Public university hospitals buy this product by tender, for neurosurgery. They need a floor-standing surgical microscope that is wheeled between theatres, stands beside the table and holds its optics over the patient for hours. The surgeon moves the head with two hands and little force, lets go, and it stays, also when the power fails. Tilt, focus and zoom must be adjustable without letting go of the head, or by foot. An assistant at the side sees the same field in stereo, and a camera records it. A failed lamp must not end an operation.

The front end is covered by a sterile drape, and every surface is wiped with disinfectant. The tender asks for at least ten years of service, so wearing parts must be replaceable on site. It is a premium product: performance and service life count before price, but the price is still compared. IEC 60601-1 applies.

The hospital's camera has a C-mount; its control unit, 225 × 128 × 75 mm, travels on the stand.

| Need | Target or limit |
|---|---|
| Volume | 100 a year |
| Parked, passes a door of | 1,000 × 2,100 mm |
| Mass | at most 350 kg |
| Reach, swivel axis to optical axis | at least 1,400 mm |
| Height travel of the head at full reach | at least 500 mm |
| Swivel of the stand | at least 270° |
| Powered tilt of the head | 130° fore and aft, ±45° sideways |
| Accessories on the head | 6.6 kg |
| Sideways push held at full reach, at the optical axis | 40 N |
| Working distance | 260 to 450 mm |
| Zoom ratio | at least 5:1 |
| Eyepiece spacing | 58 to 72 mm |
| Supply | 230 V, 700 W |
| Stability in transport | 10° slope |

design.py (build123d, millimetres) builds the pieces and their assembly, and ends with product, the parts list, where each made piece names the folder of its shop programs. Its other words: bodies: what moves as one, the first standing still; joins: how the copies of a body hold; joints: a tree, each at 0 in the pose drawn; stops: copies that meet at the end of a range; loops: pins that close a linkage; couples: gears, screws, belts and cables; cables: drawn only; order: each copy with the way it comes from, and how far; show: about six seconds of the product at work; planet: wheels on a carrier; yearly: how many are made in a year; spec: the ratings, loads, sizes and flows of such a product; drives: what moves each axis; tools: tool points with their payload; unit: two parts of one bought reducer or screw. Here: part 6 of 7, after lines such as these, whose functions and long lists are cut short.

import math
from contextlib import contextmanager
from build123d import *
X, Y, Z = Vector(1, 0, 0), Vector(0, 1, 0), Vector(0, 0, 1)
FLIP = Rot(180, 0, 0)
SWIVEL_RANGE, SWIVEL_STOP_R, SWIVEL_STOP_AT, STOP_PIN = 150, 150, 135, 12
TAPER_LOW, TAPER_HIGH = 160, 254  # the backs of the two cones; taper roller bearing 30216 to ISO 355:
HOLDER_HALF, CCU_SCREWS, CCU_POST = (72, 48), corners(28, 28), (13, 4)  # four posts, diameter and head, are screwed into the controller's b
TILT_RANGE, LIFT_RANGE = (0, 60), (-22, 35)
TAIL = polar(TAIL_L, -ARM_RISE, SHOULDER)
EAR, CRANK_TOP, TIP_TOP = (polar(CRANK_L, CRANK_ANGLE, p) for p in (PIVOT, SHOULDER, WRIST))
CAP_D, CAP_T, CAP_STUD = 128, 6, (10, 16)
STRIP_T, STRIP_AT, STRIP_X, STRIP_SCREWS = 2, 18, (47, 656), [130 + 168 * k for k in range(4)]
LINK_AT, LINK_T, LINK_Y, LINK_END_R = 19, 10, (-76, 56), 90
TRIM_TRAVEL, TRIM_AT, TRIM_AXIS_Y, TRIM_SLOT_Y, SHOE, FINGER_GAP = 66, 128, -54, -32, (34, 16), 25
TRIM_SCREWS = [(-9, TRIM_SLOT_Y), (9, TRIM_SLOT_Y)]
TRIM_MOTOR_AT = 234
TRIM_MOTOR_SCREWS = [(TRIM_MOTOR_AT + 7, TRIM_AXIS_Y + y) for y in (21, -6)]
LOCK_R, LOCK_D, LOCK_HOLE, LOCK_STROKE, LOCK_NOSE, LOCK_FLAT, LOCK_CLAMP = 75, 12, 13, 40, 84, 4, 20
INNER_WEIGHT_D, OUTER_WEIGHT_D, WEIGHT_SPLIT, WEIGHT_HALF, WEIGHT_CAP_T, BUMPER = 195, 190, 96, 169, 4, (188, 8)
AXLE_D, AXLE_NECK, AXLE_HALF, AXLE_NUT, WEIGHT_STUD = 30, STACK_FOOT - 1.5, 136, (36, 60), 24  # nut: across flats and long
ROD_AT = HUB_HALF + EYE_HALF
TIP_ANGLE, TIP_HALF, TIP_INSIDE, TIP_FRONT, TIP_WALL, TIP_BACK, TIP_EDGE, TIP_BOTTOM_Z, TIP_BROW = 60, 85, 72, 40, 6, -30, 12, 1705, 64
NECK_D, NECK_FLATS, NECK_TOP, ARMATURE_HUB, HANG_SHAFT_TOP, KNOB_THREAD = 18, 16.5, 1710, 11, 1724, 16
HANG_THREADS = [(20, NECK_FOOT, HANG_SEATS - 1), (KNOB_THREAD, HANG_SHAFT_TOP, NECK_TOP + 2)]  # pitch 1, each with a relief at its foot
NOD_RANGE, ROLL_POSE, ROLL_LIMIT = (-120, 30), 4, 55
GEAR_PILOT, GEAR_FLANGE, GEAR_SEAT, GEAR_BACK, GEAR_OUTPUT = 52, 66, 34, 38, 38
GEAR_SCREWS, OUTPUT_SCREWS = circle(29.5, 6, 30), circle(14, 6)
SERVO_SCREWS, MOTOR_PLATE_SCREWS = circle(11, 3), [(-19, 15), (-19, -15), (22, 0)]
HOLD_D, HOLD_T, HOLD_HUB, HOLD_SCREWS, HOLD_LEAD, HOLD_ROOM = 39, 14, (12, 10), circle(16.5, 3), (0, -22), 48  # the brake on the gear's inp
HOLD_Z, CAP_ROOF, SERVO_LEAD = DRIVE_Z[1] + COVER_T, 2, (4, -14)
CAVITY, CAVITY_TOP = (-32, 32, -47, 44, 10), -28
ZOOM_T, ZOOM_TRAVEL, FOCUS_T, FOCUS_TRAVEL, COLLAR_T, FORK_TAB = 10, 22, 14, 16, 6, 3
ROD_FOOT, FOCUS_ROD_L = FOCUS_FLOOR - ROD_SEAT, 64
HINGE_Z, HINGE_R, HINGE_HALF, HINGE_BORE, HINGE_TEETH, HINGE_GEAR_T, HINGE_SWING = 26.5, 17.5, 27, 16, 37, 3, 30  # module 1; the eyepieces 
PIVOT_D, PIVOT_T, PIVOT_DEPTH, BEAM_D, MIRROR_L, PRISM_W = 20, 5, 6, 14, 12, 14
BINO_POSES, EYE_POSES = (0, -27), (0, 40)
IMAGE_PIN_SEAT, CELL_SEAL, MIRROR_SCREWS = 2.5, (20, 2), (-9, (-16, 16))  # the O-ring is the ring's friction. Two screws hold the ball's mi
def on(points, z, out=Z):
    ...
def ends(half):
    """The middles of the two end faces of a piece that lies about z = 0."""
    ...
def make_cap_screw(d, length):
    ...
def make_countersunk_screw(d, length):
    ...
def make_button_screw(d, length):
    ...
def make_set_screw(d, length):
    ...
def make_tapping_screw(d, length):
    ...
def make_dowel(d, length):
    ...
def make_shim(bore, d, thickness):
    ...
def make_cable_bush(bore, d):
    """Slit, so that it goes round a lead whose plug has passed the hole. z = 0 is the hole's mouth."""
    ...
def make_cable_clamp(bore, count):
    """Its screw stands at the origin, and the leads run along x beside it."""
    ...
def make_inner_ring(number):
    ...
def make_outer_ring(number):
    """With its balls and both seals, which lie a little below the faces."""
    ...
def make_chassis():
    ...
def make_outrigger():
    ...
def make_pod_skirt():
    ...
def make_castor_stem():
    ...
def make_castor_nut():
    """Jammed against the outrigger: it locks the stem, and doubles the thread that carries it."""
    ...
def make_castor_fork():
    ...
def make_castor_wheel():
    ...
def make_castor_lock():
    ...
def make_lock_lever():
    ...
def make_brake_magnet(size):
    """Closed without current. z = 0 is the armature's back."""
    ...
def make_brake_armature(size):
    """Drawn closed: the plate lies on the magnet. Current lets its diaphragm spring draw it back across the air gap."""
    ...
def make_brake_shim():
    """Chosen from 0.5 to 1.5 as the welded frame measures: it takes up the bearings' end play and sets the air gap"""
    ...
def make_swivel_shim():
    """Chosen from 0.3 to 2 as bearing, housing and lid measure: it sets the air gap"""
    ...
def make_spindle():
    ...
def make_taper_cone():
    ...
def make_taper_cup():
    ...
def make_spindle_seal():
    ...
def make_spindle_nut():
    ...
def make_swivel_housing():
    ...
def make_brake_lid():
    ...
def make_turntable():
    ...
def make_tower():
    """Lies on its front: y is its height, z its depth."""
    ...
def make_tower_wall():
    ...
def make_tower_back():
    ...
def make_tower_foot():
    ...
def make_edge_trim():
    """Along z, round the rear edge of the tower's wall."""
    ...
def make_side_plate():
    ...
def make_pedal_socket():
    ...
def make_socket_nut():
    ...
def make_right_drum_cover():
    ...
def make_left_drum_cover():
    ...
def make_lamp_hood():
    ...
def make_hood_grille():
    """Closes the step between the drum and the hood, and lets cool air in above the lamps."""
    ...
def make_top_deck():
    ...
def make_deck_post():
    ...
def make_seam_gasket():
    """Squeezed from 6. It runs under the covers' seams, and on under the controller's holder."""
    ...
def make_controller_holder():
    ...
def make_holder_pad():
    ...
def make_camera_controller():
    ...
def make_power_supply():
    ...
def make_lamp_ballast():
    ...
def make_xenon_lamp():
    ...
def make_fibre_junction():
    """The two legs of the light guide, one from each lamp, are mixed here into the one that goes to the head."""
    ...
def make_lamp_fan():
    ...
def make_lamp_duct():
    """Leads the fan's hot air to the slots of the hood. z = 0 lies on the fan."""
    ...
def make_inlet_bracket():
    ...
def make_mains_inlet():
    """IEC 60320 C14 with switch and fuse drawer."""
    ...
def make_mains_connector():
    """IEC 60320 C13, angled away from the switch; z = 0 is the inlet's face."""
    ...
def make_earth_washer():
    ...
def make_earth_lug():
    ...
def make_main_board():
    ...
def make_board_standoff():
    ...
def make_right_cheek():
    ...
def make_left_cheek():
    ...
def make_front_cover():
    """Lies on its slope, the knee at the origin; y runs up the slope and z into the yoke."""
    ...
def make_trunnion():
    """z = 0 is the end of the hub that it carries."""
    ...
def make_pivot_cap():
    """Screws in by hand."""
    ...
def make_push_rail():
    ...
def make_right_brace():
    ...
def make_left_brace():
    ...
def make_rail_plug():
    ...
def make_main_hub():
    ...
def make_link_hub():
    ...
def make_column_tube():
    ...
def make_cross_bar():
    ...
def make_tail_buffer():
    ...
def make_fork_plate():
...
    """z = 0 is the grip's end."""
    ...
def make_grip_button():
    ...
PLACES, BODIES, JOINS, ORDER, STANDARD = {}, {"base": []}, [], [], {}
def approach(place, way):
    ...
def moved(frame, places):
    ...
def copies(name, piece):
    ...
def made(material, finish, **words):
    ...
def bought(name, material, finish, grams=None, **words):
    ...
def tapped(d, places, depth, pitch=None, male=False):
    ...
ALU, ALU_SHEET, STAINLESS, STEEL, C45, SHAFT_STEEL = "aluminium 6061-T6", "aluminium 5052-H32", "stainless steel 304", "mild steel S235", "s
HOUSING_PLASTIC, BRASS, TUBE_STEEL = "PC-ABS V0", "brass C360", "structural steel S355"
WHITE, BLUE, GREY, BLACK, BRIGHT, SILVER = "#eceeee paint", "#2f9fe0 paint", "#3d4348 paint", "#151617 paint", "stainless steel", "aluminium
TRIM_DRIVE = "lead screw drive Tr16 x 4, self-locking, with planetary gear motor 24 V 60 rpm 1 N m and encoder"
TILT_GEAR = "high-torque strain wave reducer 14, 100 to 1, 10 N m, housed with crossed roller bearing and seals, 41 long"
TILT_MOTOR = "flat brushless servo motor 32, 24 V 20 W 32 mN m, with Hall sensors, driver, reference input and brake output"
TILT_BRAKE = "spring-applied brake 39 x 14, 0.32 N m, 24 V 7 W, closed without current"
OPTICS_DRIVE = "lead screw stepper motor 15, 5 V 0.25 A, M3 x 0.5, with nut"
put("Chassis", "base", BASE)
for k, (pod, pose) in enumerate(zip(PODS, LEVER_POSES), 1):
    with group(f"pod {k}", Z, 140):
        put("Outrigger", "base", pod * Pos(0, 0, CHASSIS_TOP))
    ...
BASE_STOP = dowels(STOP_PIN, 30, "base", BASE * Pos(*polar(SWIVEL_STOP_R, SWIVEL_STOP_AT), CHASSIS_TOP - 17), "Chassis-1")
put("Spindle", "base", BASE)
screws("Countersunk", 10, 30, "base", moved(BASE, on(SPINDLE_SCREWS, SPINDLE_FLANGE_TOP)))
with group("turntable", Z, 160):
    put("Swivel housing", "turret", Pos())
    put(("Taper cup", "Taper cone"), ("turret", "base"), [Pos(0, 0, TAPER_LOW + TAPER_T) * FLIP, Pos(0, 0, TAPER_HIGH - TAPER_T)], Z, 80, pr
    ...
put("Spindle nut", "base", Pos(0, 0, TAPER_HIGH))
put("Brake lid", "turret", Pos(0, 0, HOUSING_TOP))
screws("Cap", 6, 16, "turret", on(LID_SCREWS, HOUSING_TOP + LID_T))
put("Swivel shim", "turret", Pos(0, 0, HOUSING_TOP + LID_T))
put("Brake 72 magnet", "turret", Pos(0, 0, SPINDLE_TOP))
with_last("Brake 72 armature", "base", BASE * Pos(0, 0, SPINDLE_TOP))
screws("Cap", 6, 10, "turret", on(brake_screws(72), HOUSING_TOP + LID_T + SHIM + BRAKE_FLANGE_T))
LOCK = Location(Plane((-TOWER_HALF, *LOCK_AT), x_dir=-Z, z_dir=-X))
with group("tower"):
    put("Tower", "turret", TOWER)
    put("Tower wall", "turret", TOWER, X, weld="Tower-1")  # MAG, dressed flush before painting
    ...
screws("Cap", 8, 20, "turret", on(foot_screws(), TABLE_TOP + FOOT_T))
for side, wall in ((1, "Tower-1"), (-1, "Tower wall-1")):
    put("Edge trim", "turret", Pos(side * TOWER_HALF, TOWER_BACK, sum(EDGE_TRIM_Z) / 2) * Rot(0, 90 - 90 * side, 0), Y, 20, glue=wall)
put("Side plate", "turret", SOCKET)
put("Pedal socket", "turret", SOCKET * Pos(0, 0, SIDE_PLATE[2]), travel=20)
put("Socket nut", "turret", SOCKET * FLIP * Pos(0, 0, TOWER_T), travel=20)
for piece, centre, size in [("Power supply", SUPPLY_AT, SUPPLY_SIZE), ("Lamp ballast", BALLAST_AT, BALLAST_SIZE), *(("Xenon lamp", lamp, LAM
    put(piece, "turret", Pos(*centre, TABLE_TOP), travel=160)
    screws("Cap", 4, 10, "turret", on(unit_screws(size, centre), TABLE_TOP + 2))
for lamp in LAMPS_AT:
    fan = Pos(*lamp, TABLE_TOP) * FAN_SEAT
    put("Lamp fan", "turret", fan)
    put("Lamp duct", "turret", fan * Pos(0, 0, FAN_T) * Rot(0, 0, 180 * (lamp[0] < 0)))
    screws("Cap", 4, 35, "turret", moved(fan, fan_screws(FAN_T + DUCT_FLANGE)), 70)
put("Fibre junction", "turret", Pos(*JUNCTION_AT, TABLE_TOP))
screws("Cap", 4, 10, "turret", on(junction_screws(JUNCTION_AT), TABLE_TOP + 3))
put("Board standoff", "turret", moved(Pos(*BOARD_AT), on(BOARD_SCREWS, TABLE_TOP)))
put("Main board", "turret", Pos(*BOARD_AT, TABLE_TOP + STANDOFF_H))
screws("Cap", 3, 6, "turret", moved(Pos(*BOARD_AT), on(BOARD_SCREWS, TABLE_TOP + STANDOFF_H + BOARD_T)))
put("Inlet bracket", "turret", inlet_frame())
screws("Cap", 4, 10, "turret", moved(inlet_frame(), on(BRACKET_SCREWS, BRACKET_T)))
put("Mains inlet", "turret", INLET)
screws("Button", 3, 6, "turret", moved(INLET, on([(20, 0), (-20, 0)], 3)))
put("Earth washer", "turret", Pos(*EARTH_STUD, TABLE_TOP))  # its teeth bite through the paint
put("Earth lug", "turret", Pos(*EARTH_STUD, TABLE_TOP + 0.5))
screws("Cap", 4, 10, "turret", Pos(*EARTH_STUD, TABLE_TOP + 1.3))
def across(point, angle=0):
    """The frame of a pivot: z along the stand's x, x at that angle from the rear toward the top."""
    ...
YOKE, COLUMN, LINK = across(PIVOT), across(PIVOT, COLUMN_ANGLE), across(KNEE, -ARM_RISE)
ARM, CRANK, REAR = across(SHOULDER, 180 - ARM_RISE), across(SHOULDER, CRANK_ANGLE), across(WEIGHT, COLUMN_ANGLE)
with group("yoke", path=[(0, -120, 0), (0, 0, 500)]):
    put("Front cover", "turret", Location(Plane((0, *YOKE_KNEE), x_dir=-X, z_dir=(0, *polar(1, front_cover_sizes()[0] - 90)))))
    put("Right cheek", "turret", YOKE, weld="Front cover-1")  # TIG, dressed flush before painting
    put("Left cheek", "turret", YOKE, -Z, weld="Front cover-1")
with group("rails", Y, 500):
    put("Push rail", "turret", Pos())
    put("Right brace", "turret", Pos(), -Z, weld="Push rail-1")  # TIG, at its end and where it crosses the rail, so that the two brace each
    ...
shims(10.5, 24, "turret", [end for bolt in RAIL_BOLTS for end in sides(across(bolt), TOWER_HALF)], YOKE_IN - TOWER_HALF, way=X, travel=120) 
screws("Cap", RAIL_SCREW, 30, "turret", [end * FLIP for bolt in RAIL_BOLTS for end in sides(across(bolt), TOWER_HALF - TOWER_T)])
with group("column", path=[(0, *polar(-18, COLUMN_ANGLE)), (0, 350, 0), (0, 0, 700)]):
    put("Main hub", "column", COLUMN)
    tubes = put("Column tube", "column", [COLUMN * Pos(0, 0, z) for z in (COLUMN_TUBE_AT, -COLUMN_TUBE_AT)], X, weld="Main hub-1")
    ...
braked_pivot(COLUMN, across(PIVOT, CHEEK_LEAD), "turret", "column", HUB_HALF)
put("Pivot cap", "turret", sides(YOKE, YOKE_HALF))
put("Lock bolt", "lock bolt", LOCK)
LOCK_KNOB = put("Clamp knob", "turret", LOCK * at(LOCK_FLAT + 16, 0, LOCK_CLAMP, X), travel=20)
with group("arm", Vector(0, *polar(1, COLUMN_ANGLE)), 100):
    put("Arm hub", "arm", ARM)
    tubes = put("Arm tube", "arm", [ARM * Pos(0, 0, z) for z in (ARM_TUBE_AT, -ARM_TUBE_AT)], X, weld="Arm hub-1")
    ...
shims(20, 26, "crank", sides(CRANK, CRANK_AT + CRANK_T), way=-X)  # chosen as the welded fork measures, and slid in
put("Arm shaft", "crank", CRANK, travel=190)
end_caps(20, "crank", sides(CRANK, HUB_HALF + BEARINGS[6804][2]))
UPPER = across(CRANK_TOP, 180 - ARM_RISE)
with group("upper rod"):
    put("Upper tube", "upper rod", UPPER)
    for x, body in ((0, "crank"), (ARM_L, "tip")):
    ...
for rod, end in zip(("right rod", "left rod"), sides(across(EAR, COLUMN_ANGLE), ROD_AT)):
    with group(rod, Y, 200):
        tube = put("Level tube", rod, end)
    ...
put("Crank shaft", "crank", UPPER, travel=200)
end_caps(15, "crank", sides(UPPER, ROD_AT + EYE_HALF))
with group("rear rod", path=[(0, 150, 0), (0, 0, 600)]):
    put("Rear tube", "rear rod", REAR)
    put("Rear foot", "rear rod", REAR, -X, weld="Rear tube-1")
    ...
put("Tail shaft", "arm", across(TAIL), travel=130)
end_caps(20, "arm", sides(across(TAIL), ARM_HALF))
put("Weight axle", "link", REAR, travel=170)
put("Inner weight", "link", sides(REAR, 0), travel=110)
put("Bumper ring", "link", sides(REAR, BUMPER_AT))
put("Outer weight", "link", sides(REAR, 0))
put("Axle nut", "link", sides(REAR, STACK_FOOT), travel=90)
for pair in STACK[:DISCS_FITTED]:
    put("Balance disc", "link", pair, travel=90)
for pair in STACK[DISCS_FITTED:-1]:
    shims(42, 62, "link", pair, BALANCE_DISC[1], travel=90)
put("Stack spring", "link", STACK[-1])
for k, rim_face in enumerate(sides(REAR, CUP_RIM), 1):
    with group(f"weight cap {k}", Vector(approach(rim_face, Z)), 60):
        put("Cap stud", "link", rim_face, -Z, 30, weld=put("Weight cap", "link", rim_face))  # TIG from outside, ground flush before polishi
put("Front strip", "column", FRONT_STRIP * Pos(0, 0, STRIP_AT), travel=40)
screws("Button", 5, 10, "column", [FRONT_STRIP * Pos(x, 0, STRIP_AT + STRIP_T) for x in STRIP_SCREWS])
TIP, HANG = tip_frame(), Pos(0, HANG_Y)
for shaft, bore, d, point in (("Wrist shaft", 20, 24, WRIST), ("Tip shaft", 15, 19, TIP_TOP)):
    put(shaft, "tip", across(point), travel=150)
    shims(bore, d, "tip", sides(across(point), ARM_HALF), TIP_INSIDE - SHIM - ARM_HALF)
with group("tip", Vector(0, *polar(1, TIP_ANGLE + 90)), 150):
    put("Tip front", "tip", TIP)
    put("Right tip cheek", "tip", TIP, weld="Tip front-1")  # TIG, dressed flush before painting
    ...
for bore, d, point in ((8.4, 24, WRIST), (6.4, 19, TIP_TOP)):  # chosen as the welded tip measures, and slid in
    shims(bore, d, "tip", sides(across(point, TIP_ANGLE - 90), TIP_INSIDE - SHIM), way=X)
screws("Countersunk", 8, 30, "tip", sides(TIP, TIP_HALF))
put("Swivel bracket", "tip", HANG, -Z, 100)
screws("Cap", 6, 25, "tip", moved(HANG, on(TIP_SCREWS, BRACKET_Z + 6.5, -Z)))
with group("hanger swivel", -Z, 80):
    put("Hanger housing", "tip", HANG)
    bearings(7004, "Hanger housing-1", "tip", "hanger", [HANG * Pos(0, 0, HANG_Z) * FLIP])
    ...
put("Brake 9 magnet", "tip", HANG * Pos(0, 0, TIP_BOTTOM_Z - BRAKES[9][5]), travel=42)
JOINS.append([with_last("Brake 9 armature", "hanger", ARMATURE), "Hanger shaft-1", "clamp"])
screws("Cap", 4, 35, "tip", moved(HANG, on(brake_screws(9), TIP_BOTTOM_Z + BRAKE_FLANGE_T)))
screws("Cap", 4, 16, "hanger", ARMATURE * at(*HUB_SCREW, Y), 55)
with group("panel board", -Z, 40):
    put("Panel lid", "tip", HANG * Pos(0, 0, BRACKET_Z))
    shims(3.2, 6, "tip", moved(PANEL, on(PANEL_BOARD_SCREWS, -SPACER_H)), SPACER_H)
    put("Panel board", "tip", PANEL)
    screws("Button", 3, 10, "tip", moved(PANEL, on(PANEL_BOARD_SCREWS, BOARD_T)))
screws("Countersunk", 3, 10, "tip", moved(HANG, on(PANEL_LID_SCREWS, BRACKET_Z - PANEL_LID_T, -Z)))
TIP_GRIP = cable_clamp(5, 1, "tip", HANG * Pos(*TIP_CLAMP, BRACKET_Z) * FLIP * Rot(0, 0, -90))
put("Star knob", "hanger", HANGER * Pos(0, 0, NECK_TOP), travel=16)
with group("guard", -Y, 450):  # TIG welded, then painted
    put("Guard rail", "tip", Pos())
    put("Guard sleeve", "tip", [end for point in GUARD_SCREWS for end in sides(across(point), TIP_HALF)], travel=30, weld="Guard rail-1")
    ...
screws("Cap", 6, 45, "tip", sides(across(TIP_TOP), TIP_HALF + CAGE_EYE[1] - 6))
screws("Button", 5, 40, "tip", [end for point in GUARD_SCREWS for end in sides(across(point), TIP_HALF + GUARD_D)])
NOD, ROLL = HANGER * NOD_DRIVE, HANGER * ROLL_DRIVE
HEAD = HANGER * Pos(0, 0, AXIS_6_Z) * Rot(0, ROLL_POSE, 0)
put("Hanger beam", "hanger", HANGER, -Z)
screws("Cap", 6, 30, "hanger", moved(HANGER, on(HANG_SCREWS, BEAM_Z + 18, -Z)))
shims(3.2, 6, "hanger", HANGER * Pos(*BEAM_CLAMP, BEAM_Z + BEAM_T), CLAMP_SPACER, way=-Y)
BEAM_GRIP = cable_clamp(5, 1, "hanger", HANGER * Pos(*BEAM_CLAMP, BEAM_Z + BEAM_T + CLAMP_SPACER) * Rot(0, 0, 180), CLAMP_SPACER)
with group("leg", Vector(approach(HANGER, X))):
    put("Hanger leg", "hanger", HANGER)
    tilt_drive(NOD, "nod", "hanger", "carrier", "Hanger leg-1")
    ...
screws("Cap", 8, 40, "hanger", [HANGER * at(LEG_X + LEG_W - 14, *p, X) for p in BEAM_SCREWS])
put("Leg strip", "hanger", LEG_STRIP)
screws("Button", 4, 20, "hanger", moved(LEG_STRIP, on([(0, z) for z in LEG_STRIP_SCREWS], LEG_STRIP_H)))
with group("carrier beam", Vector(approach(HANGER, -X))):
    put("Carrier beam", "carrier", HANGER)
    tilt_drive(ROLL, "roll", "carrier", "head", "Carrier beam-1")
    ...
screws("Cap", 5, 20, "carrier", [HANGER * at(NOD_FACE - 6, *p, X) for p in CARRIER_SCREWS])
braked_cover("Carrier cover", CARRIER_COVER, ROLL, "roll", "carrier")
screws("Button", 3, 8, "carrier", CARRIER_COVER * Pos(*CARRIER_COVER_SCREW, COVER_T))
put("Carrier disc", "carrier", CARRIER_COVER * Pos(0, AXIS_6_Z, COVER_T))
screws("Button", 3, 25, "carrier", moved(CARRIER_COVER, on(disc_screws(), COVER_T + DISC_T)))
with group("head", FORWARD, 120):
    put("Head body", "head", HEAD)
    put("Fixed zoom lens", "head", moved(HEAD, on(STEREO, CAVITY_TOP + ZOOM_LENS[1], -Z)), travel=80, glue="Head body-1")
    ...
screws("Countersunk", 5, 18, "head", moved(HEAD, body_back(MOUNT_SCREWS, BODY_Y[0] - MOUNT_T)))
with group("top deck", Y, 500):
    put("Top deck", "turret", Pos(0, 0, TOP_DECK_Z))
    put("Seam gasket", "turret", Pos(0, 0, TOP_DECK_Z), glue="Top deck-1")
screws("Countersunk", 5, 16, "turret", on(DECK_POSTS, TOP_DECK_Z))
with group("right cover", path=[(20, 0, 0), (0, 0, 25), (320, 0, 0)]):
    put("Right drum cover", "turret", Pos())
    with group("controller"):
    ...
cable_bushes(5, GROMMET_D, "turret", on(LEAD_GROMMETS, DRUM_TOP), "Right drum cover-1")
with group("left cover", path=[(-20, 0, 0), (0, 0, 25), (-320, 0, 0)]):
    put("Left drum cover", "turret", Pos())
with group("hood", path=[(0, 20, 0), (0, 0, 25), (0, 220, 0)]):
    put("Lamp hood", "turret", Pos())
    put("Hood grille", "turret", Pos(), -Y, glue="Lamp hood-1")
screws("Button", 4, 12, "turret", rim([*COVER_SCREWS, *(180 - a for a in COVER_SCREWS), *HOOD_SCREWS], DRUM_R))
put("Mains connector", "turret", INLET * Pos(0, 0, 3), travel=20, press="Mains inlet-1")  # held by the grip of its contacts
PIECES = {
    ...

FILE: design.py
    "Hood grille": made("PA12", "black plastic"),
    "Top deck": made(ALU_SHEET, SILVER),
    "Deck post": made(ALU, SILVER),
    "Seam gasket": bought("self-adhesive closed-cell foam strip 20 x 6, laid in three lengths", "EPDM foam", "black rubber", 20),
    "Controller holder": made("PA12", "black plastic"),
    "Holder pad": bought("self-adhesive non-slip rubber strip 3 x 2", "rubber EPDM", "black rubber"),
    "Camera controller": bought("camera control unit for a three-chip head, 12 V 15 W", "steel sheet", "#dcdcd6 paint", 1500, threads=tapped(4, on(CCU_SCREWS, 0, -Z), 8)),
    **{name: made(ALU, BLUE) for name in ("Right cheek", "Left cheek")},
    "Pivot cap": made(ALU, BLUE, threads=tapped(CAP_STUD[0], [Pos(0, 0, -4)], CAP_STUD[1] - 4, male=True)),
    "Front cover": made(ALU_SHEET, BLUE),
    **{name: made(STAINLESS, BRIGHT) for name in ("Brake shim", "Swivel shim")},
    "Trunnion": made(C45, "blackened steel"),
    **{name: made(TUBE_STEEL, GREY) for name in ("Push rail", "Right brace", "Left brace", "Rail plug")},
    **{name: made(STAINLESS, BRIGHT) for name in (
        "Main hub", "Column tube", "Cross bar", "Fork plate", "Column leg", "Link hub", "Right link plate", "Left link plate", "Arm hub", "Arm tube", "Wrist hub", "Tail tube", "Tail eye",
        "Crank plate", "Upper tube", "Upper eye", "Level tube", "Level eye", "Rear tube", "Rear foot", "Rear head", "Stop stud")},
    **{name: made(SHAFT_STEEL, BRIGHT) for name in ("Arm shaft", "Crank shaft", "Tail shaft", "Ear pin", "Large end cap", "Small end cap", "Inner weight", "Outer weight",
                                                    "Hub spacer", "Tail spacer", "Eye spacer", "Lock bolt")},
    "Weight cap": made(STAINLESS, BRIGHT),
    "Cap stud": made(STAINLESS, BRIGHT, threads=tapped(24, [Pos(0, 0, -7)], WEIGHT_STUD - 7, male=True)),
    "Axle nut": bought("hexagon coupling nut M24 x 60", "steel", "zinc steel", threads=tapped(24, [Pos(0, 0, AXLE_NUT[1])], AXLE_NUT[1])),
    "Weight axle": made(C45, "blackened steel", threads=tapped(24, ends(AXLE_HALF), AXLE_HALF - AXLE_NECK - 6, male=True)),
    "Balance disc": made(STEEL, "zinc steel"),
    "Stack spring": bought("disc spring for ball bearings, 61.5 x 40.5 x 0.7, 1.8 high", "spring steel", "blackened steel"),
    "Tail buffer": bought("self-adhesive rubber buffer 24 x 24 x 6", "rubber EPDM", "black rubber"),
    "Arm buffer": bought("saddle buffer for tube 32, 32 x 24 x 15, 70 Shore A", "rubber EPDM", "black rubber"),
    "Stop ring": bought("elastomer spring ISO 10069-1, 32 x 13.5 x 16, 90 Shore A", "polyurethane rubber", "black rubber"),
    **{name: bought("edge grommet strip", "rubber EPDM", "black rubber") for name in ("Window grommet", "Slot grommet")},
    "Bumper ring": {"bought": f"ORING {BUMPER[0]}x{BUMPER[1]}"},
    "Trim motor": bought(TRIM_DRIVE, "steel", "zinc steel", 420, threads=tapped(5, on(TRIM_MOTOR_SCREWS, LINK_AT) + on(TRIM_MOTOR_SCREWS, -LINK_AT, -Z), 10)),
    "Trim screw": bought(TRIM_DRIVE, "steel", "bright steel", 190),
    "Trim nut": bought(TRIM_DRIVE, "bronze", "bronze", 380, threads=tapped(6, moved(Pos(TRIM_AT, 0), on(TRIM_SCREWS, LINK_AT - 0.3)), 2 * LINK_AT - 0.6)),
    "Trim shoe": made(BRASS, "brass"),
    "Trim weight": made(STEEL, "zinc steel"),
    **{name: made(ALU_SHEET, BLACK) for name in ("Front strip", "Rear strip")},
    "Strip standoff": bought("hexagon standoff M5 x 36, tapped through", "brass", "nickel", threads=tapped(5, [Pos(0, 0, STRIP_AT)], 2 * STRIP_AT)),
    **{name: made(ALU, BLUE) for name in ("Tip front", "Right tip cheek", "Left tip cheek")},
    **{name: made(SHAFT_STEEL, BRIGHT) for name in ("Wrist shaft", "Tip shaft")},
    "Hanger shaft": made(SHAFT_STEEL, BRIGHT, threads=[t for d, top, foot in HANG_THREADS for t in tapped(d, [Pos(0, 0, top)], top - foot, 1, male=True)]),
    "Panel board": made("FR4", "green"),
    **{name: made(ALU, WHITE) for name in ("Panel bezel", "Swivel bracket", "Hanger housing", "Hanger beam", "Hanger leg", "Carrier arm", "Carrier beam", "Head mount", "Head body",
                                           "Binocular base", "Binocular link", "Prism housing", "Prism lid", "Grip tube", "Brake cap")},
    "Hinge gear": made(BRASS, "blackened brass"),
    "Balance keypad": bought("membrane keypad with two keys and three lamps, 3.3 V", "PET", "black plastic", 8),
    "Dimmer": bought("rotary encoder for the lamp, bush M10 x 0.75", "zinc", "zinc steel", 14, threads=tapped(10, [Pos(0, 0, 4)], 4 + TIP_WALL, 0.75, male=True)),
    "Dimmer spindle": bought("rotary encoder for the lamp, bush M10 x 0.75", "steel", "bright steel", 4),
    "Dimmer nut": bought("panel nut M10 x 0.75", "brass", "nickel", threads=tapped(10, [Pos(0, 0, 2.5)], 2.5, 0.75)),
    "Dimmer knob": made(ALU, WHITE),
    "Harness socket": bought("panel socket, 7 poles, 5 A each, M12 x 1", "brass", "chrome", 14, threads=tapped(12, [Pos()], 16, 1, male=True)),
    "Harness plug": bought("round plug, 7 poles, 5 A each, with bend relief", "brass", "nickel", 30),
    "Hanger nut": bought("slotted lock nut M20 x 1 with locking insert", "steel", "blackened steel", threads=tapped(20, [Pos(0, 0, 6)], 6, 1)),
    "Star knob": bought("star knob 58 with through bush M16 x 1", "PA6", "black plastic", 55, threads=tapped(KNOB_THREAD, [Pos(0, 0, 22)], 22, 1)),
    "Clamp knob": bought("star knob 32 with stud M6 x 16", "PA6", "black plastic", threads=tapped(6, [Pos()], 16, male=True)),
    "Guard rail": made("aluminium 6061-T4", GREY),
    **{name: made(ALU_SHEET, GREY) for name in ("Guard sleeve", "Guard post", "Guard plate")},
    "Guard boss": made(ALU_SHEET, "#c8cacc paint"),
    "Guard disc": made(ALU_SHEET, SILVER),
    "Guard plug": bought("round tube plug 28 x 2", "PE", "#3d4348 plastic", 3),
    **{name: made(ALU_SHEET, WHITE) for name in ("Cage top", "Cage bottom", "Cage bar", "Cage eye")},
    "Gear case": bought(TILT_GEAR, "steel", "grey steel", 350),
    "Gear output": bought(TILT_GEAR, "steel", "bright steel", 130, threads=tapped(4, on(OUTPUT_SCREWS, 0, -Z), 9)),
    "Gear input": bought(TILT_GEAR, "steel", "bright steel", 55),
    "Servo stator": bought(TILT_MOTOR, "steel", "blackened steel", 55, threads=tapped(3, on(SERVO_SCREWS, GEAR_BACK), 5)),
    "Reference sensor": bought("inductive proximity sensor 4 x 25, plain barrel, 0.8 range, 24 V", "stainless steel", "bright steel", 3),
    "Servo rotor": bought(TILT_MOTOR, "steel", "bright steel"),
    "Tilt brake": bought(TILT_BRAKE, "steel", "zinc steel", 95, threads=tapped(3, on(HOLD_SCREWS, HOLD_Z + HOLD_T), HOLD_T)),
    "Tilt brake hub": bought(TILT_BRAKE, "steel", "bright steel"),
    "Gear pulley": bought("timing pulley GT2, 48 teeth, 6 mm belt, D-bore 8", "aluminium", SILVER),
    "Motor pulley": bought("timing pulley GT2, 10 teeth, 6 mm belt, D-bore 3", "aluminium", SILVER),
    "Toothed belt": bought("timing belt round-tooth 2 mm, 6 wide, endless, 200 long, 100 teeth", "rubber", "black rubber", 1.5, flexible=True),
    "Lead sleeve": bought("rubber cable grommet sleeve, bore 2.2, for a hole of 4", "rubber EPDM", "black rubber"),
    "Motor plate": made(STAINLESS, BRIGHT),
    **{name: made(ALU_SHEET, WHITE) for name in ("Leg cover", "Carrier cover", "Head front", "Panel lid")},
    **{name: made(ALU, BLUE) for name in ("Carrier disc", "Binocular bridge")},
    **{name: made("PA12", BLUE) for name in ("Head nose", "Leg strip")},
    "Objective mount": made(ALU, "black anodised"),
    **{name: made(ALU, "blackened aluminium") for name in ("Optics deck", "Zoom carriage", "Focus carriage", "Condenser tube", "Field tube", "Prism cell")},
    "Head board": made("FR4", "green"),
    **{name: bought(f"hardened and ground shaft 6 h6 x {top - ROD_FOOT}, both ends tapped M3", "stainless steel", "bright steel", threads=tapped(3, [Pos(0, 0, top), Pos(0, 0, ROD_FOOT) * FLIP], 9))
       for name, top in (("Guide rod", CAVITY_TOP), ("Focus rod", ROD_FOOT + FOCUS_ROD_L))},
    "Slide bush": bought("dry-running plain bush 6 x 8 x 15", "PTFE", "grey plastic"),
    "Notch grommet": bought("slit cable entry grommet 8 x 8, bore 6", "rubber EPDM", "black rubber"),
    "Stop collar": bought("press-on collar 6 x 10 x 6", "brass", "brass"),
    "Stepper case": bought(OPTICS_DRIVE, "steel", "zinc steel", 12),
    **{name: bought(OPTICS_DRIVE, "stainless steel", "bright steel", 4) for name in ("Stepper screw", "Focus screw")},
    "Stepper nut": bought(OPTICS_DRIVE, "brass", "brass", 2),
    **{name: bought(sold, "glass", "clear") for name, sold in (
        ("Front doublet", "achromat 56, f -110"), ("Focus triplet", "cemented triplet lens 56, f 118"), ("Fixed zoom lens", "achromat 16, f 50"), ("Moving zoom lens", "achromat 16, f -28"),
        ("Condenser", "aspheric condenser lens 22, f 13"), ("Field lens", "biconvex lens 22, f 50"), ("Splitter cube", "beam splitter cube 15"), ("Light prism", "glass prism rod 20 x 20"),
        ("Relay prism", "Amici roof prism 18"), ("Relay lens", "achromat 16, f 90"), ("Video lens", "achromat 16, f 50"), ("Pechan prism", "Pechan prism in a round mount 18 x 16, aperture 13, 61 of glass"),
        ("Tube lens", "achromat 16, f 230"), ("Rod mirror", "45 degree rod mirror 16"), ("Link prism", "trapezoid prism 51 x 14 x 14"), ("Porro prisms", "cemented pair of Porro prisms 17.5, offset 25"),
        ("Camera splitter", "beam splitter cube 15"), ("Observer splitter", "cemented binocular splitter prism 37 x 11 x 11"))},
    "Fibre elbow": bought("right-angle end of a fibre light guide 5", "aluminium", WHITE, 25),
    **{name: made(ALU, SILVER) for name in ("Observer tube", "Image ring", "Grip arm", "Grip tang")},
    "Cell seal": {"bought": f"ORING {CELL_SEAL[0]}x{CELL_SEAL[1]}"},
    "Camera knob": bought("knurled thumb screw DIN 464 M3 x 12", "stainless steel", "bright steel", threads=tapped(3, [Pos()], 12, male=True)),
    "Link tie": made(ALU, "blackened aluminium"),
    "Camera head": bought("three-chip camera head with focusing C-mount adapter, 12 V 3 W", "aluminium", BLACK, 160),
    **{name: made(ALU, WHITE) for name in ("Observer elbow", "Observer ball")},
    "Binocular dome": made("ABS", WHITE),
    **{f"{kind} {part}": bought(f"hollow friction pivot (torque hinge) {torque} N m, bore {BEAM_D}", "stainless steel", "bright steel")
       for kind, torque in (("Friction", 1.5), ("Swing", 0.4)) for part in ("pin", "sleeve")},
    "Eyepiece": bought("wide-field eyepiece 10x, field 20, -8 to +5 dioptres, push-in plug 30", "aluminium", BLACK, 120),
    "Spacing knob": bought("knurled knob 15 with pin 5", "POM", "black plastic", 5),
    "Handgrip": made("PA12", "black plastic"),
    "Thumb joystick": bought("sealed thumb joystick 14, two Hall axes, 3.3 V", "POM", "black plastic", 6),
    "Grip button": bought("push button 12, hold-to-run, 24 V 1 A", "POM", "grey plastic", 4),
}

if __name__ == "__main__":
    assembly = Compound(children=[
        *copies("Chassis", make_chassis()),  # Chassis
        *copies("Outrigger", make_outrigger()),  # Outrigger
        *copies("Pod skirt", make_pod_skirt()),  # Pod skirt
        *copies("Cap screw M3x10", make_cap_screw(3, 10)),  # Cap screw M3x10
        *copies("Castor stem", make_castor_stem()),  # Castor stem
        *copies("Castor fork", make_castor_fork()),  # Castor fork
        *copies("Castor wheel", make_castor_wheel()),  # Castor wheel
        *copies("Castor lock", make_castor_lock()),  # Castor lock
        *copies("Castor nut", make_castor_nut()),  # Castor nut
        *copies("Lock lever", make_lock_lever()),  # Lock lever
        *copies("Button screw M4x12", make_button_screw(4, 12)),  # Button screw M4x12
        *copies("Countersunk screw M10x25", make_countersunk_screw(10, 25)),  # Countersunk screw M10x25
        *copies("Dowel 12x30", make_dowel(12, 30)),  # Dowel 12x30
        *copies("Spindle", make_spindle()),  # Spindle
        *copies("Countersunk screw M10x30", make_countersunk_screw(10, 30)),  # Countersunk screw M10x30
        *copies("Swivel housing", make_swivel_housing()),  # Swivel housing
        *copies("Taper cup", make_taper_cup()),  # Taper cup
        *copies("Taper cone", make_taper_cone()),  # Taper cone
        *copies("Spindle seal", make_spindle_seal()),  # Spindle seal
        *copies("Turntable", make_turntable()),  # Turntable
        *copies("Countersunk screw M8x30", make_countersunk_screw(8, 30)),  # Countersunk screw M8x30
        *copies("Deck post", make_deck_post()),  # Deck post
        *copies("Countersunk screw M5x25", make_countersunk_screw(5, 25)),  # Countersunk screw M5x25
        *copies("Dowel 12x28", make_dowel(12, 28)),  # Dowel 12x28
        *copies("Spindle nut", make_spindle_nut()),  # Spindle nut
        *copies("Brake lid", make_brake_lid()),  # Brake lid
        *copies("Cap screw M6x16", make_cap_screw(6, 16)),  # Cap screw M6x16
        *copies("Swivel shim", make_swivel_shim()),  # Swivel shim
        *copies("Brake 72 magnet", make_brake_magnet(72)),  # Brake 72 magnet
        *copies("Brake 72 armature", make_brake_armature(72)),  # Brake 72 armature
        *copies("Cap screw M6x10", make_cap_screw(6, 10)),  # Cap screw M6x10
        *copies("Tower", make_tower()),  # Tower
        *copies("Tower wall", make_tower_wall()),  # Tower wall
        *copies("Tower foot", make_tower_foot()),  # Tower foot
        *copies("Tower back", make_tower_back()),  # Tower back
        *copies("Lock bush", make_lock_bush()),  # Lock bush
        *copies("Cap screw M8x20", make_cap_screw(8, 20)),  # Cap screw M8x20
        *copies("Edge trim", make_edge_trim()),  # Edge trim
        *copies("Side plate", make_side_plate()),  # Side plate
        *copies("Pedal socket", make_pedal_socket()),  # Pedal socket
        *copies("Socket nut", make_socket_nut()),  # Socket nut
        *copies("Power supply", make_power_supply()),  # Power supply
        *copies("Cap screw M4x10", make_cap_screw(4, 10)),  # Cap screw M4x10
        *copies("Lamp ballast", make_lamp_ballast()),  # Lamp ballast
        *copies("Xenon lamp", make_xenon_lamp()),  # Xenon lamp
        *copies("Lamp fan", make_lamp_fan()),  # Lamp fan
        *copies("Lamp duct", make_lamp_duct()),  # Lamp duct
        *copies("Cap screw M4x35", make_cap_screw(4, 35)),  # Cap screw M4x35
        *copies("Fibre junction", make_fibre_junction()),  # Fibre junction
        *copies("Board standoff", make_board_standoff()),  # Board standoff
        *copies("Main board", make_main_board()),  # Main board
        *copies("Cap screw M3x6", make_cap_screw(3, 6)),  # Cap screw M3x6
        *copies("Inlet bracket", make_inlet_bracket()),  # Inlet bracket
        *copies("Mains inlet", make_mains_inlet()),  # Mains inlet
        *copies("Button screw M3x6", make_button_screw(3, 6)),  # Button screw M3x6
        *copies("Earth washer", make_earth_washer()),  # Earth washer
        *copies("Earth lug", make_earth_lug()),  # Earth lug
        *copies("Front cover", make_front_cover()),  # Front cover
        *copies("Right cheek", make_right_cheek()),  # Right cheek
        *copies("Left cheek", make_left_cheek()),  # Left cheek
        *copies("Push rail", make_push_rail()),  # Push rail
        *copies("Right brace", make_right_brace()),  # Right brace
        *copies("Left brace", make_left_brace()),  # Left brace
        *copies("Rail plug", make_rail_plug()),  # Rail plug
        *copies("Shim 10.5x24x0.5", make_shim(10.5, 24, 0.5)),  # Shim 10.5x24x0.5
        *copies("Cap screw M10x30", make_cap_screw(10, 30)),  # Cap screw M10x30
        *copies("Main hub", make_main_hub()),  # Main hub
        *copies("Column tube", make_column_tube()),  # Column tube
        *copies("Cross bar", make_cross_bar()),  # Cross bar
        *copies("Fork plate", make_fork_plate()),  # Fork plate
        *copies("Column leg", make_column_leg()),  # Column leg
        *copies("Stop stud", make_stop_stud()),  # Stop stud
        *copies("Stop ring", make_stop_ring()),  # Stop ring
        *copies("Bearing 6206 outer", make_outer_ring(6206)),  # Bearing 6206 outer
        *copies("Bearing 6206 inner", make_inner_ring(6206)),  # Bearing 6206 inner
        *copies("Bearing 6804 outer", make_outer_ring(6804)),  # Bearing 6804 outer
        *copies("Bearing 6804 inner", make_inner_ring(6804)),  # Bearing 6804 inner
        *copies("Tail buffer", make_tail_buffer()),  # Tail buffer
        *copies("Rear strip", make_rear_strip()),  # Rear strip
        *copies("Window grommet", make_window_grommet()),  # Window grommet
        *copies("Strip standoff", make_strip_standoff()),  # Strip standoff
        *copies("Button screw M5x10", make_button_screw(5, 10)),  # Button screw M5x10
        *copies("Link hub", make_link_hub()),  # Link hub
        *copies("Right link plate", make_right_link_plate()),  # Right link plate
        *copies("Left link plate", make_left_link_plate()),  # Left link plate
        *copies("Trim motor", make_trim_motor()),  # Trim motor
        *copies("Trim screw", make_trim_screw()),  # Trim screw
        *copies("Trim nut", make_trim_nut()),  # Trim nut
        *copies("Countersunk screw M5x18", make_countersunk_screw(5, 18)),  # Countersunk screw M5x18
        *copies("Trim shoe", make_trim_shoe()),  # Trim shoe
        *copies("Trim weight", make_trim_weight()),  # Trim weight
        *copies("Cap screw M6x65", make_cap_screw(6, 65)),  # Cap screw M6x65
        *copies("Brake shim", make_brake_shim()),  # Brake shim
        *copies("Brake 36 magnet", make_brake_magnet(36)),  # Brake 36 magnet
        *copies("Brake 36 armature", make_brake_armature(36)),  # Brake 36 armature
        *copies("Trunnion", make_trunnion()),  # Trunnion
        *copies("Countersunk screw M6x20", make_countersunk_screw(6, 20)),  # Countersunk screw M6x20
        *copies("Pivot cap", make_pivot_cap()),  # Pivot cap
        *copies("Lock bolt", make_lock_bolt()),  # Lock bolt
        *copies("Clamp knob", make_clamp_knob()),  # Clamp knob
        *copies("Arm hub", make_arm_hub()),  # Arm hub
        *copies("Arm tube", make_arm_tube()),  # Arm tube
        *copies("Wrist hub", make_wrist_hub()),  # Wrist hub
        *copies("Tail tube", make_tail_tube()),  # Tail tube
        *copies("Tail eye", make_tail_eye()),  # Tail eye
        *copies("Arm buffer", make_arm_buffer()),  # Arm buffer
        *copies("Slot grommet", make_slot_grommet()),  # Slot grommet
        *copies("Hub spacer", make_hub_spacer()),  # Hub spacer
        *copies("Shim 20x26x1", make_shim(20, 26, 1)),  # Shim 20x26x1
        *copies("Crank plate", make_crank_plate()),  # Crank plate
        *copies("Arm shaft", make_arm_shaft()),  # Arm shaft

        *copies("Large end cap", make_large_end_cap()),  # Large end cap
        *copies("Upper tube", make_upper_tube()),  # Upper tube
        *copies("Upper eye", make_upper_eye()),  # Upper eye
        *copies("Bearing 6902 outer", make_outer_ring(6902)),  # Bearing 6902 outer
        *copies("Bearing 6902 inner", make_inner_ring(6902)),  # Bearing 6902 inner
        *copies("Eye spacer", make_eye_spacer()),  # Eye spacer
        *copies("Shim 15x21x1", make_shim(15, 21, 1)),  # Shim 15x21x1
        *copies("Level tube", make_level_tube()),  # Level tube
        *copies("Level eye", make_level_eye()),  # Level eye
        *copies("Shim 15x19x7", make_shim(15, 19, 7)),  # Shim 15x19x7
        *copies("Ear pin", make_ear_pin()),  # Ear pin
        *copies("Countersunk screw M8x25", make_countersunk_screw(8, 25)),  # Countersunk screw M8x25
        *copies("Crank shaft", make_crank_shaft()),  # Crank shaft
        *copies("Small end cap", make_small_end_cap()),  # Small end cap
        *copies("Rear tube", make_rear_tube()),  # Rear tube
        *copies("Rear foot", make_rear_foot()),  # Rear foot
        *copies("Rear head", make_rear_head()),  # Rear head
        *copies("Shim 30x40x4", make_shim(30, 40, 4)),  # Shim 30x40x4
        *copies("Tail spacer", make_tail_spacer()),  # Tail spacer
        *copies("Shim 30x40x1", make_shim(30, 40, 1)),  # Shim 30x40x1
        *copies("Tail shaft", make_tail_shaft()),  # Tail shaft
        *copies("Weight axle", make_weight_axle()),  # Weight axle
        *copies("Inner weight", make_inner_weight()),  # Inner weight
        *copies("Bumper ring", make_bumper_ring()),  # Bumper ring
        *copies("Outer weight", make_outer_weight()),  # Outer weight
        *copies("Axle nut", make_axle_nut()),  # Axle nut
        *copies("Balance disc", make_balance_disc()),  # Balance disc
        *copies("Shim 42x62x5", make_shim(42, 62, 5)),  # Shim 42x62x5
        *copies("Stack spring", make_stack_spring()),  # Stack spring
        *copies("Weight cap", make_weight_cap()),  # Weight cap
        *copies("Cap stud", make_cap_stud()),  # Cap stud
        *copies("Front strip", make_front_strip()),  # Front strip
        *copies("Wrist shaft", make_wrist_shaft()),  # Wrist shaft
        *copies("Shim 20x24x9", make_shim(20, 24, 9)),  # Shim 20x24x9
        *copies("Tip shaft", make_tip_shaft()),  # Tip shaft
        *copies("Shim 15x19x9", make_shim(15, 19, 9)),  # Shim 15x19x9
        *copies("Tip front", make_tip_front()),  # Tip front
        *copies("Right tip cheek", make_right_tip_cheek()),  # Right tip cheek
        *copies("Left tip cheek", make_left_tip_cheek()),  # Left tip cheek
        *copies("Panel bezel", make_panel_bezel()),  # Panel bezel
        *copies("Balance keypad", make_balance_keypad()),  # Balance keypad
        *copies("Button screw M4x6", make_button_screw(4, 6)),  # Button screw M4x6
        *copies("Dimmer", make_dimmer()),  # Dimmer
        *copies("Dimmer spindle", make_dimmer_spindle()),  # Dimmer spindle
        *copies("Dimmer nut", make_dimmer_nut()),  # Dimmer nut
        *copies("Dimmer knob", make_dimmer_knob()),  # Dimmer knob
        *copies("Set screw M4x8", make_set_screw(4, 8)),  # Set screw M4x8
        *copies("Harness socket", make_harness_socket()),  # Harness socket
        *copies("Harness plug", make_harness_plug()),  # Harness plug
        *copies("Shim 8.4x24x1", make_shim(8.4, 24, 1)),  # Shim 8.4x24x1
        *copies("Shim 6.4x19x1", make_shim(6.4, 19, 1)),  # Shim 6.4x19x1
        *copies("Swivel bracket", make_swivel_bracket()),  # Swivel bracket
        *copies("Cap screw M6x25", make_cap_screw(6, 25)),  # Cap screw M6x25
        *copies("Hanger housing", make_hanger_housing()),  # Hanger housing
        *copies("Bearing 7004 outer", make_outer_ring(7004)),  # Bearing 7004 outer
        *copies("Bearing 7004 inner", make_inner_ring(7004)),  # Bearing 7004 inner
        *copies("Shim 20x26x3", make_shim(20, 26, 3)),  # Shim 20x26x3
        *copies("Hanger shaft", make_hanger_shaft()),  # Hanger shaft
        *copies("Dowel 6x16", make_dowel(6, 16)),  # Dowel 6x16
        *copies("Hanger nut", make_hanger_nut()),  # Hanger nut
        *copies("Brake 9 magnet", make_brake_magnet(9)),  # Brake 9 magnet
        *copies("Brake 9 armature", make_brake_armature(9)),  # Brake 9 armature
        *copies("Cap screw M4x16", make_cap_screw(4, 16)),  # Cap screw M4x16
        *copies("Panel lid", make_panel_lid()),  # Panel lid
        *copies("Shim 3.2x6x5", make_shim(3.2, 6, 5)),  # Shim 3.2x6x5
        *copies("Panel board", make_panel_board()),  # Panel board
        *copies("Button screw M3x10", make_button_screw(3, 10)),  # Button screw M3x10
        *copies("Countersunk screw M3x10", make_countersunk_screw(3, 10)),  # Countersunk screw M3x10
        *copies("Cable clamp 5x1", make_cable_clamp(5, 1)),  # Cable clamp 5x1
        *copies("Button screw M3x16", make_button_screw(3, 16)),  # Button screw M3x16
        *copies("Star knob", make_star_knob()),  # Star knob
        *copies("Guard rail", make_guard_rail()),  # Guard rail
        *copies("Guard sleeve", make_guard_sleeve()),  # Guard sleeve
        *copies("Guard plate", make_guard_plate()),  # Guard plate
        *copies("Guard boss", make_guard_boss()),  # Guard boss
        *copies("Guard post", make_guard_post()),  # Guard post
        *copies("Cage bottom", make_cage_bottom()),  # Cage bottom
        *copies("Cage bar", make_cage_bar()),  # Cage bar
        *copies("Cage top", make_cage_top()),  # Cage top
        *copies("Cage eye", make_cage_eye()),  # Cage eye
        *copies("Guard disc", make_guard_disc()),  # Guard disc
        *copies("Button screw M6x12", make_button_screw(6, 12)),  # Button screw M6x12
        *copies("Guard plug", make_guard_plug()),  # Guard plug
        *copies("Cap screw M6x45", make_cap_screw(6, 45)),  # Cap screw M6x45
        *copies("Button screw M5x40", make_button_screw(5, 40)),  # Button screw M5x40
        *copies("Hanger beam", make_hanger_beam()),  # Hanger beam
        *copies("Cap screw M6x30", make_cap_screw(6, 30)),  # Cap screw M6x30
        *copies("Shim 3.2x6x10", make_shim(3.2, 6, 10)),  # Shim 3.2x6x10
        *copies("Button screw M3x25", make_button_screw(3, 25)),  # Button screw M3x25
        *copies("Hanger leg", make_hanger_leg()),  # Hanger leg
        *copies("Reference sensor", make_reference_sensor()),  # Reference sensor
        *copies("Gear case", make_gear_case()),  # Gear case
        *copies("Gear output", make_gear_output()),  # Gear output
        *copies("Gear input", make_gear_input()),  # Gear input
        *copies("Cap screw M3x12", make_cap_screw(3, 12)),  # Cap screw M3x12
        *copies("Motor plate", make_motor_plate()),  # Motor plate
        *copies("Servo stator", make_servo_stator()),  # Servo stator
        *copies("Servo rotor", make_servo_rotor()),  # Servo rotor
        *copies("Motor pulley", make_motor_pulley()),  # Motor pulley
        *copies("Button screw M3x8", make_button_screw(3, 8)),  # Button screw M3x8
        *copies("Gear pulley", make_gear_pulley()),  # Gear pulley
        *copies("Toothed belt", make_toothed_belt()),  # Toothed belt
        *copies("Cable bush 6x14", make_cable_bush(6, 14)),  # Cable bush 6x14
        *copies("Leg cover", make_leg_cover()),  # Leg cover
        *copies("Lead sleeve", make_lead_sleeve()),  # Lead sleeve
        *copies("Tilt brake", make_tilt_brake()),  # Tilt brake
        *copies("Tilt brake hub", make_tilt_brake_hub()),  # Tilt brake hub
        *copies("Brake cap", make_brake_cap()),  # Brake cap
        *copies("Carrier arm", make_carrier_arm()),  # Carrier arm
        *copies("Cap screw M8x40", make_cap_screw(8, 40)),  # Cap screw M8x40
        *copies("Leg strip", make_leg_strip()),  # Leg strip
        *copies("Button screw M4x20", make_button_screw(4, 20)),  # Button screw M4x20
        *copies("Carrier beam", make_carrier_beam()),  # Carrier beam
        *copies("Head mount", make_head_mount()),  # Head mount
        *copies("Countersunk screw M4x16", make_countersunk_screw(4, 16)),  # Countersunk screw M4x16
        *copies("Dowel 6x14", make_dowel(6, 14)),  # Dowel 6x14
        *copies("Cable clamp 6x2", make_cable_clamp(6, 2)),  # Cable clamp 6x2
        *copies("Cap screw M5x20", make_cap_screw(5, 20)),  # Cap screw M5x20
        *copies("Carrier cover", make_carrier_cover()),  # Carrier cover
        *copies("Carrier disc", make_carrier_disc()),  # Carrier disc
        *copies("Head body", make_head_body()),  # Head body
        *copies("Fixed zoom lens", make_fixed_zoom_lens()),  # Fixed zoom lens
        *copies("Splitter cube", make_splitter_cube()),  # Splitter cube
        *copies("Condenser tube", make_condenser_tube()),  # Condenser tube
        *copies("Condenser", make_condenser()),  # Condenser
        *copies("Dowel 3x10", make_dowel(3, 10)),  # Dowel 3x10
        *copies("Dowel 3x24", make_dowel(3, 24)),  # Dowel 3x24
        *copies("Objective mount", make_objective_mount()),  # Objective mount
        *copies("Front doublet", make_front_doublet()),  # Front doublet
        *copies("Guide rod", make_guide_rod()),  # Guide rod
        *copies("Focus rod", make_focus_rod()),  # Focus rod
        *copies("Focus carriage", make_focus_carriage()),  # Focus carriage
        *copies("Slide bush", make_slide_bush()),  # Slide bush
        *copies("Focus triplet", make_focus_triplet()),  # Focus triplet
        *copies("Stepper nut", make_stepper_nut()),  # Stepper nut
        *copies("Stop collar", make_stop_collar()),  # Stop collar
        *copies("Optics deck", make_optics_deck()),  # Optics deck
        *copies("Cable bush 6.8x8", make_cable_bush(6.8, 8)),  # Cable bush 6.8x8
        *copies("Light prism", make_light_prism()),  # Light prism
        *copies("Field tube", make_field_tube()),  # Field tube
        *copies("Field lens", make_field_lens()),  # Field lens
        *copies("Stepper case", make_stepper_case()),  # Stepper case
        *copies("Stepper screw", make_stepper_screw()),  # Stepper screw
        *copies("Cap screw M2x6", make_cap_screw(2, 6)),  # Cap screw M2x6
        *copies("Focus screw", make_focus_screw()),  # Focus screw
        *copies("Zoom carriage", make_zoom_carriage()),  # Zoom carriage
        *copies("Moving zoom lens", make_moving_zoom_lens()),  # Moving zoom lens
        *copies("Cap screw M3x30", make_cap_screw(3, 30)),  # Cap screw M3x30
        *copies("Head nose", make_head_nose()),  # Head nose
        *copies("Head board", make_head_board()),  # Head board
        *copies("Button screw M3x12", make_button_screw(3, 12)),  # Button screw M3x12
        *copies("Notch grommet", make_notch_grommet()),  # Notch grommet
        *copies("Head front", make_head_front()),  # Head front
        *copies("Fibre elbow", make_fibre_elbow()),  # Fibre elbow
        *copies("Binocular base", make_binocular_base()),  # Binocular base
        *copies("Rod mirror", make_rod_mirror()),  # Rod mirror
        *copies("Hinge gear", make_hinge_gear()),  # Hinge gear
        *copies("Dowel 3x12", make_dowel(3, 12)),  # Dowel 3x12
        *copies("Tube lens", make_tube_lens()),  # Tube lens
        *copies("Cap screw M4x12", make_cap_screw(4, 12)),  # Cap screw M4x12
        *copies("Binocular bridge", make_binocular_bridge()),  # Binocular bridge
        *copies("Dowel 3x8", make_dowel(3, 8)),  # Dowel 3x8
        *copies("Prism housing", make_prism_housing()),  # Prism housing
        *copies("Swing sleeve", make_swing_sleeve()),  # Swing sleeve
        *copies("Swing pin", make_swing_pin()),  # Swing pin
        *copies("Porro prisms", make_porro_prisms()),  # Porro prisms
        *copies("Prism lid", make_prism_lid()),  # Prism lid
        *copies("Cap screw M3x8", make_cap_screw(3, 8)),  # Cap screw M3x8
        *copies("Eyepiece", make_eyepiece()),  # Eyepiece
        *copies("Set screw M3x10", make_set_screw(3, 10)),  # Set screw M3x10
        *copies("Spacing knob", make_spacing_knob()),  # Spacing knob
        *copies("Binocular link", make_binocular_link()),  # Binocular link
        *copies("Friction sleeve", make_friction_sleeve()),  # Friction sleeve
        *copies("Friction pin", make_friction_pin()),  # Friction pin
        *copies("Link prism", make_link_prism()),  # Link prism
        *copies("Link tie", make_link_tie()),  # Link tie
        *copies("Binocular dome", make_binocular_dome()),  # Binocular dome
        *copies("Observer tube", make_observer_tube()),  # Observer tube
        *copies("Camera splitter", make_camera_splitter()),  # Camera splitter
        *copies("Prism cell", make_prism_cell()),  # Prism cell
        *copies("Relay lens", make_relay_lens()),  # Relay lens
        *copies("Pechan prism", make_pechan_prism()),  # Pechan prism
        *copies("Cell seal", make_cell_seal()),  # Cell seal
        *copies("Image ring", make_image_ring()),  # Image ring
        *copies("Dowel 3x14", make_dowel(3, 14)),  # Dowel 3x14
        *copies("Relay prism", make_relay_prism()),  # Relay prism
        *copies("Video lens", make_video_lens()),  # Video lens
        *copies("Camera head", make_camera_head()),  # Camera head
        *copies("Camera knob", make_camera_knob()),  # Camera knob
        *copies("Observer elbow", make_observer_elbow()),  # Observer elbow
        *copies("Observer ball", make_observer_ball()),  # Observer ball
        *copies("Cap screw M5x50", make_cap_screw(5, 50)),  # Cap screw M5x50
        *copies("Observer splitter", make_observer_splitter()),  # Observer splitter
        *copies("Button screw M4x8", make_button_screw(4, 8)),  # Button screw M4x8
        *copies("Grip tube", make_grip_tube()),  # Grip tube
        *copies("Cap screw M8x90", make_cap_screw(8, 90)),  # Cap screw M8x90
        *copies("Grip arm", make_grip_arm()),  # Grip arm
        *copies("Grip tang", make_grip_tang()),  # Grip tang
        *copies("Handgrip", make_handgrip()),  # Handgrip
        *copies("Cap screw M4x20", make_cap_screw(4, 20)),  # Cap screw M4x20
        *copies("Grip button", make_grip_button()),  # Grip button
        *copies("Thumb joystick", make_thumb_joystick()),  # Thumb joystick
        *copies("Top deck", make_top_deck()),  # Top deck
        *copies("Seam gasket", make_seam_gasket()),  # Seam gasket
        *copies("Countersunk screw M5x16", make_countersunk_screw(5, 16)),  # Countersunk screw M5x16
        *copies("Right drum cover", make_right_drum_cover()),  # Right drum cover
        *copies("Controller holder", make_controller_holder()),  # Controller holder
        *copies("Holder pad", make_holder_pad()),  # Holder pad
        *copies("Camera controller", make_camera_controller()),  # Camera controller
        *copies("Tapping screw 3.5x13", make_tapping_screw(3.5, 13)),  # Tapping screw 3.5x13
        *copies("Cable bush 5x14", make_cable_bush(5, 14)),  # Cable bush 5x14
        *copies("Left drum cover", make_left_drum_cover()),  # Left drum cover
        *copies("Lamp hood", make_lamp_hood()),  # Lamp hood
        *copies("Hood grille", make_hood_grille()),  # Hood grille
        *copies("Mains connector", make_mains_connector()),  # Mains connector
    ])

def hinge(name, on_body, moves, place, axis=Z, **words):
    return {"name": name, "type": "hinge", "on": on_body, "moves": moves, "at": list(place.position), "axis": approach(place, axis), **words}


def slide(name, on_body, moves, place, axis, **words):
    return {**hinge(name, on_body, moves, place, axis, **words), "type": "slide"}


def pin(first, second, point):
    return {"between": [first, second], "at": [0, *point], "axis": [1, 0, 0]}


def stops(joint, limits, first, second):
    return [{"joint": joint, "at": limit, "between": [a, b]} for limit, a, b in zip(limits, *(m if isinstance(m, list) else [m, m] for m in (first, second)))]


def brake(size, k=1):
    return [f"Brake {size} armature-{k}", f"Brake {size} magnet-{k}"]


BINO_SWINGS = [[-HINGE_SWING - pose, HINGE_SWING - pose] for pose in BINO_POSES]
OPTICS = list(zip(("zoom 1", "zoom 2", "focus"), moved(HEAD, stepper_frames()), (ZOOM_TRAVEL, ZOOM_TRAVEL, FOCUS_TRAVEL)))
ROLL_RANGE = (-ROLL_LIMIT - ROLL_POSE, ROLL_LIMIT - ROLL_POSE)
TILTS = [("nod", "hanger", NOD), ("roll", "carrier", ROLL)]

product = {
    "name": "Floor-standing surgical microscope",
    "yearly": 100,
    "pieces": {**{name: entry if "bought" in entry else {"folder": name.lower().replace(" ", "_"), **entry} for name, entry in PIECES.items()}, **STANDARD},
    "bodies": BODIES,
    "joins": JOINS,
    "joints": [
        hinge("swivel", "base", "turret", Pos(0, 0, TAPER_LOW), range=[-SWIVEL_RANGE, SWIVEL_RANGE], holds_by=brake(72)),
        hinge("tilt", "turret", "column", COLUMN, range=TILT_RANGE, after={"lift": 0}, holds_by=brake(36, 3)),  # a second brake acts on the other side
        hinge("crank", "column", "crank", CRANK),
        hinge("lift", "crank", "arm", ARM, -Z, range=LIFT_RANGE, after={"tilt": 0}, holds_by=brake(36, 1)),  # two brakes at the column's foot, through the lower link and the rear rod
        hinge("right rod", "turret", "right rod", across(EAR) * Pos(0, 0, ROD_AT)),
        hinge("left rod", "turret", "left rod", across(EAR) * Pos(0, 0, -ROD_AT)),
        hinge("tip", "arm", "tip", TIP),
        hinge("upper rod", "crank", "upper rod", UPPER),
        hinge("link", "column", "link", LINK),
        hinge("rear rod", "arm", "rear rod", across(TAIL)),
        slide("lock bolt", "turret", "lock bolt", LOCK, -Z, range=[0, LOCK_STROKE], holds_by=[LOCK_KNOB, "Lock bolt-1"]),
        slide("trim", "link", "trim", LINK * Pos(TRIM_AT, TRIM_AXIS_Y), X, range=[0, TRIM_TRAVEL]),
        hinge("trim screw", "link", "trim screw", LINK * Pos(TRIM_MOTOR_AT, TRIM_AXIS_Y), X),
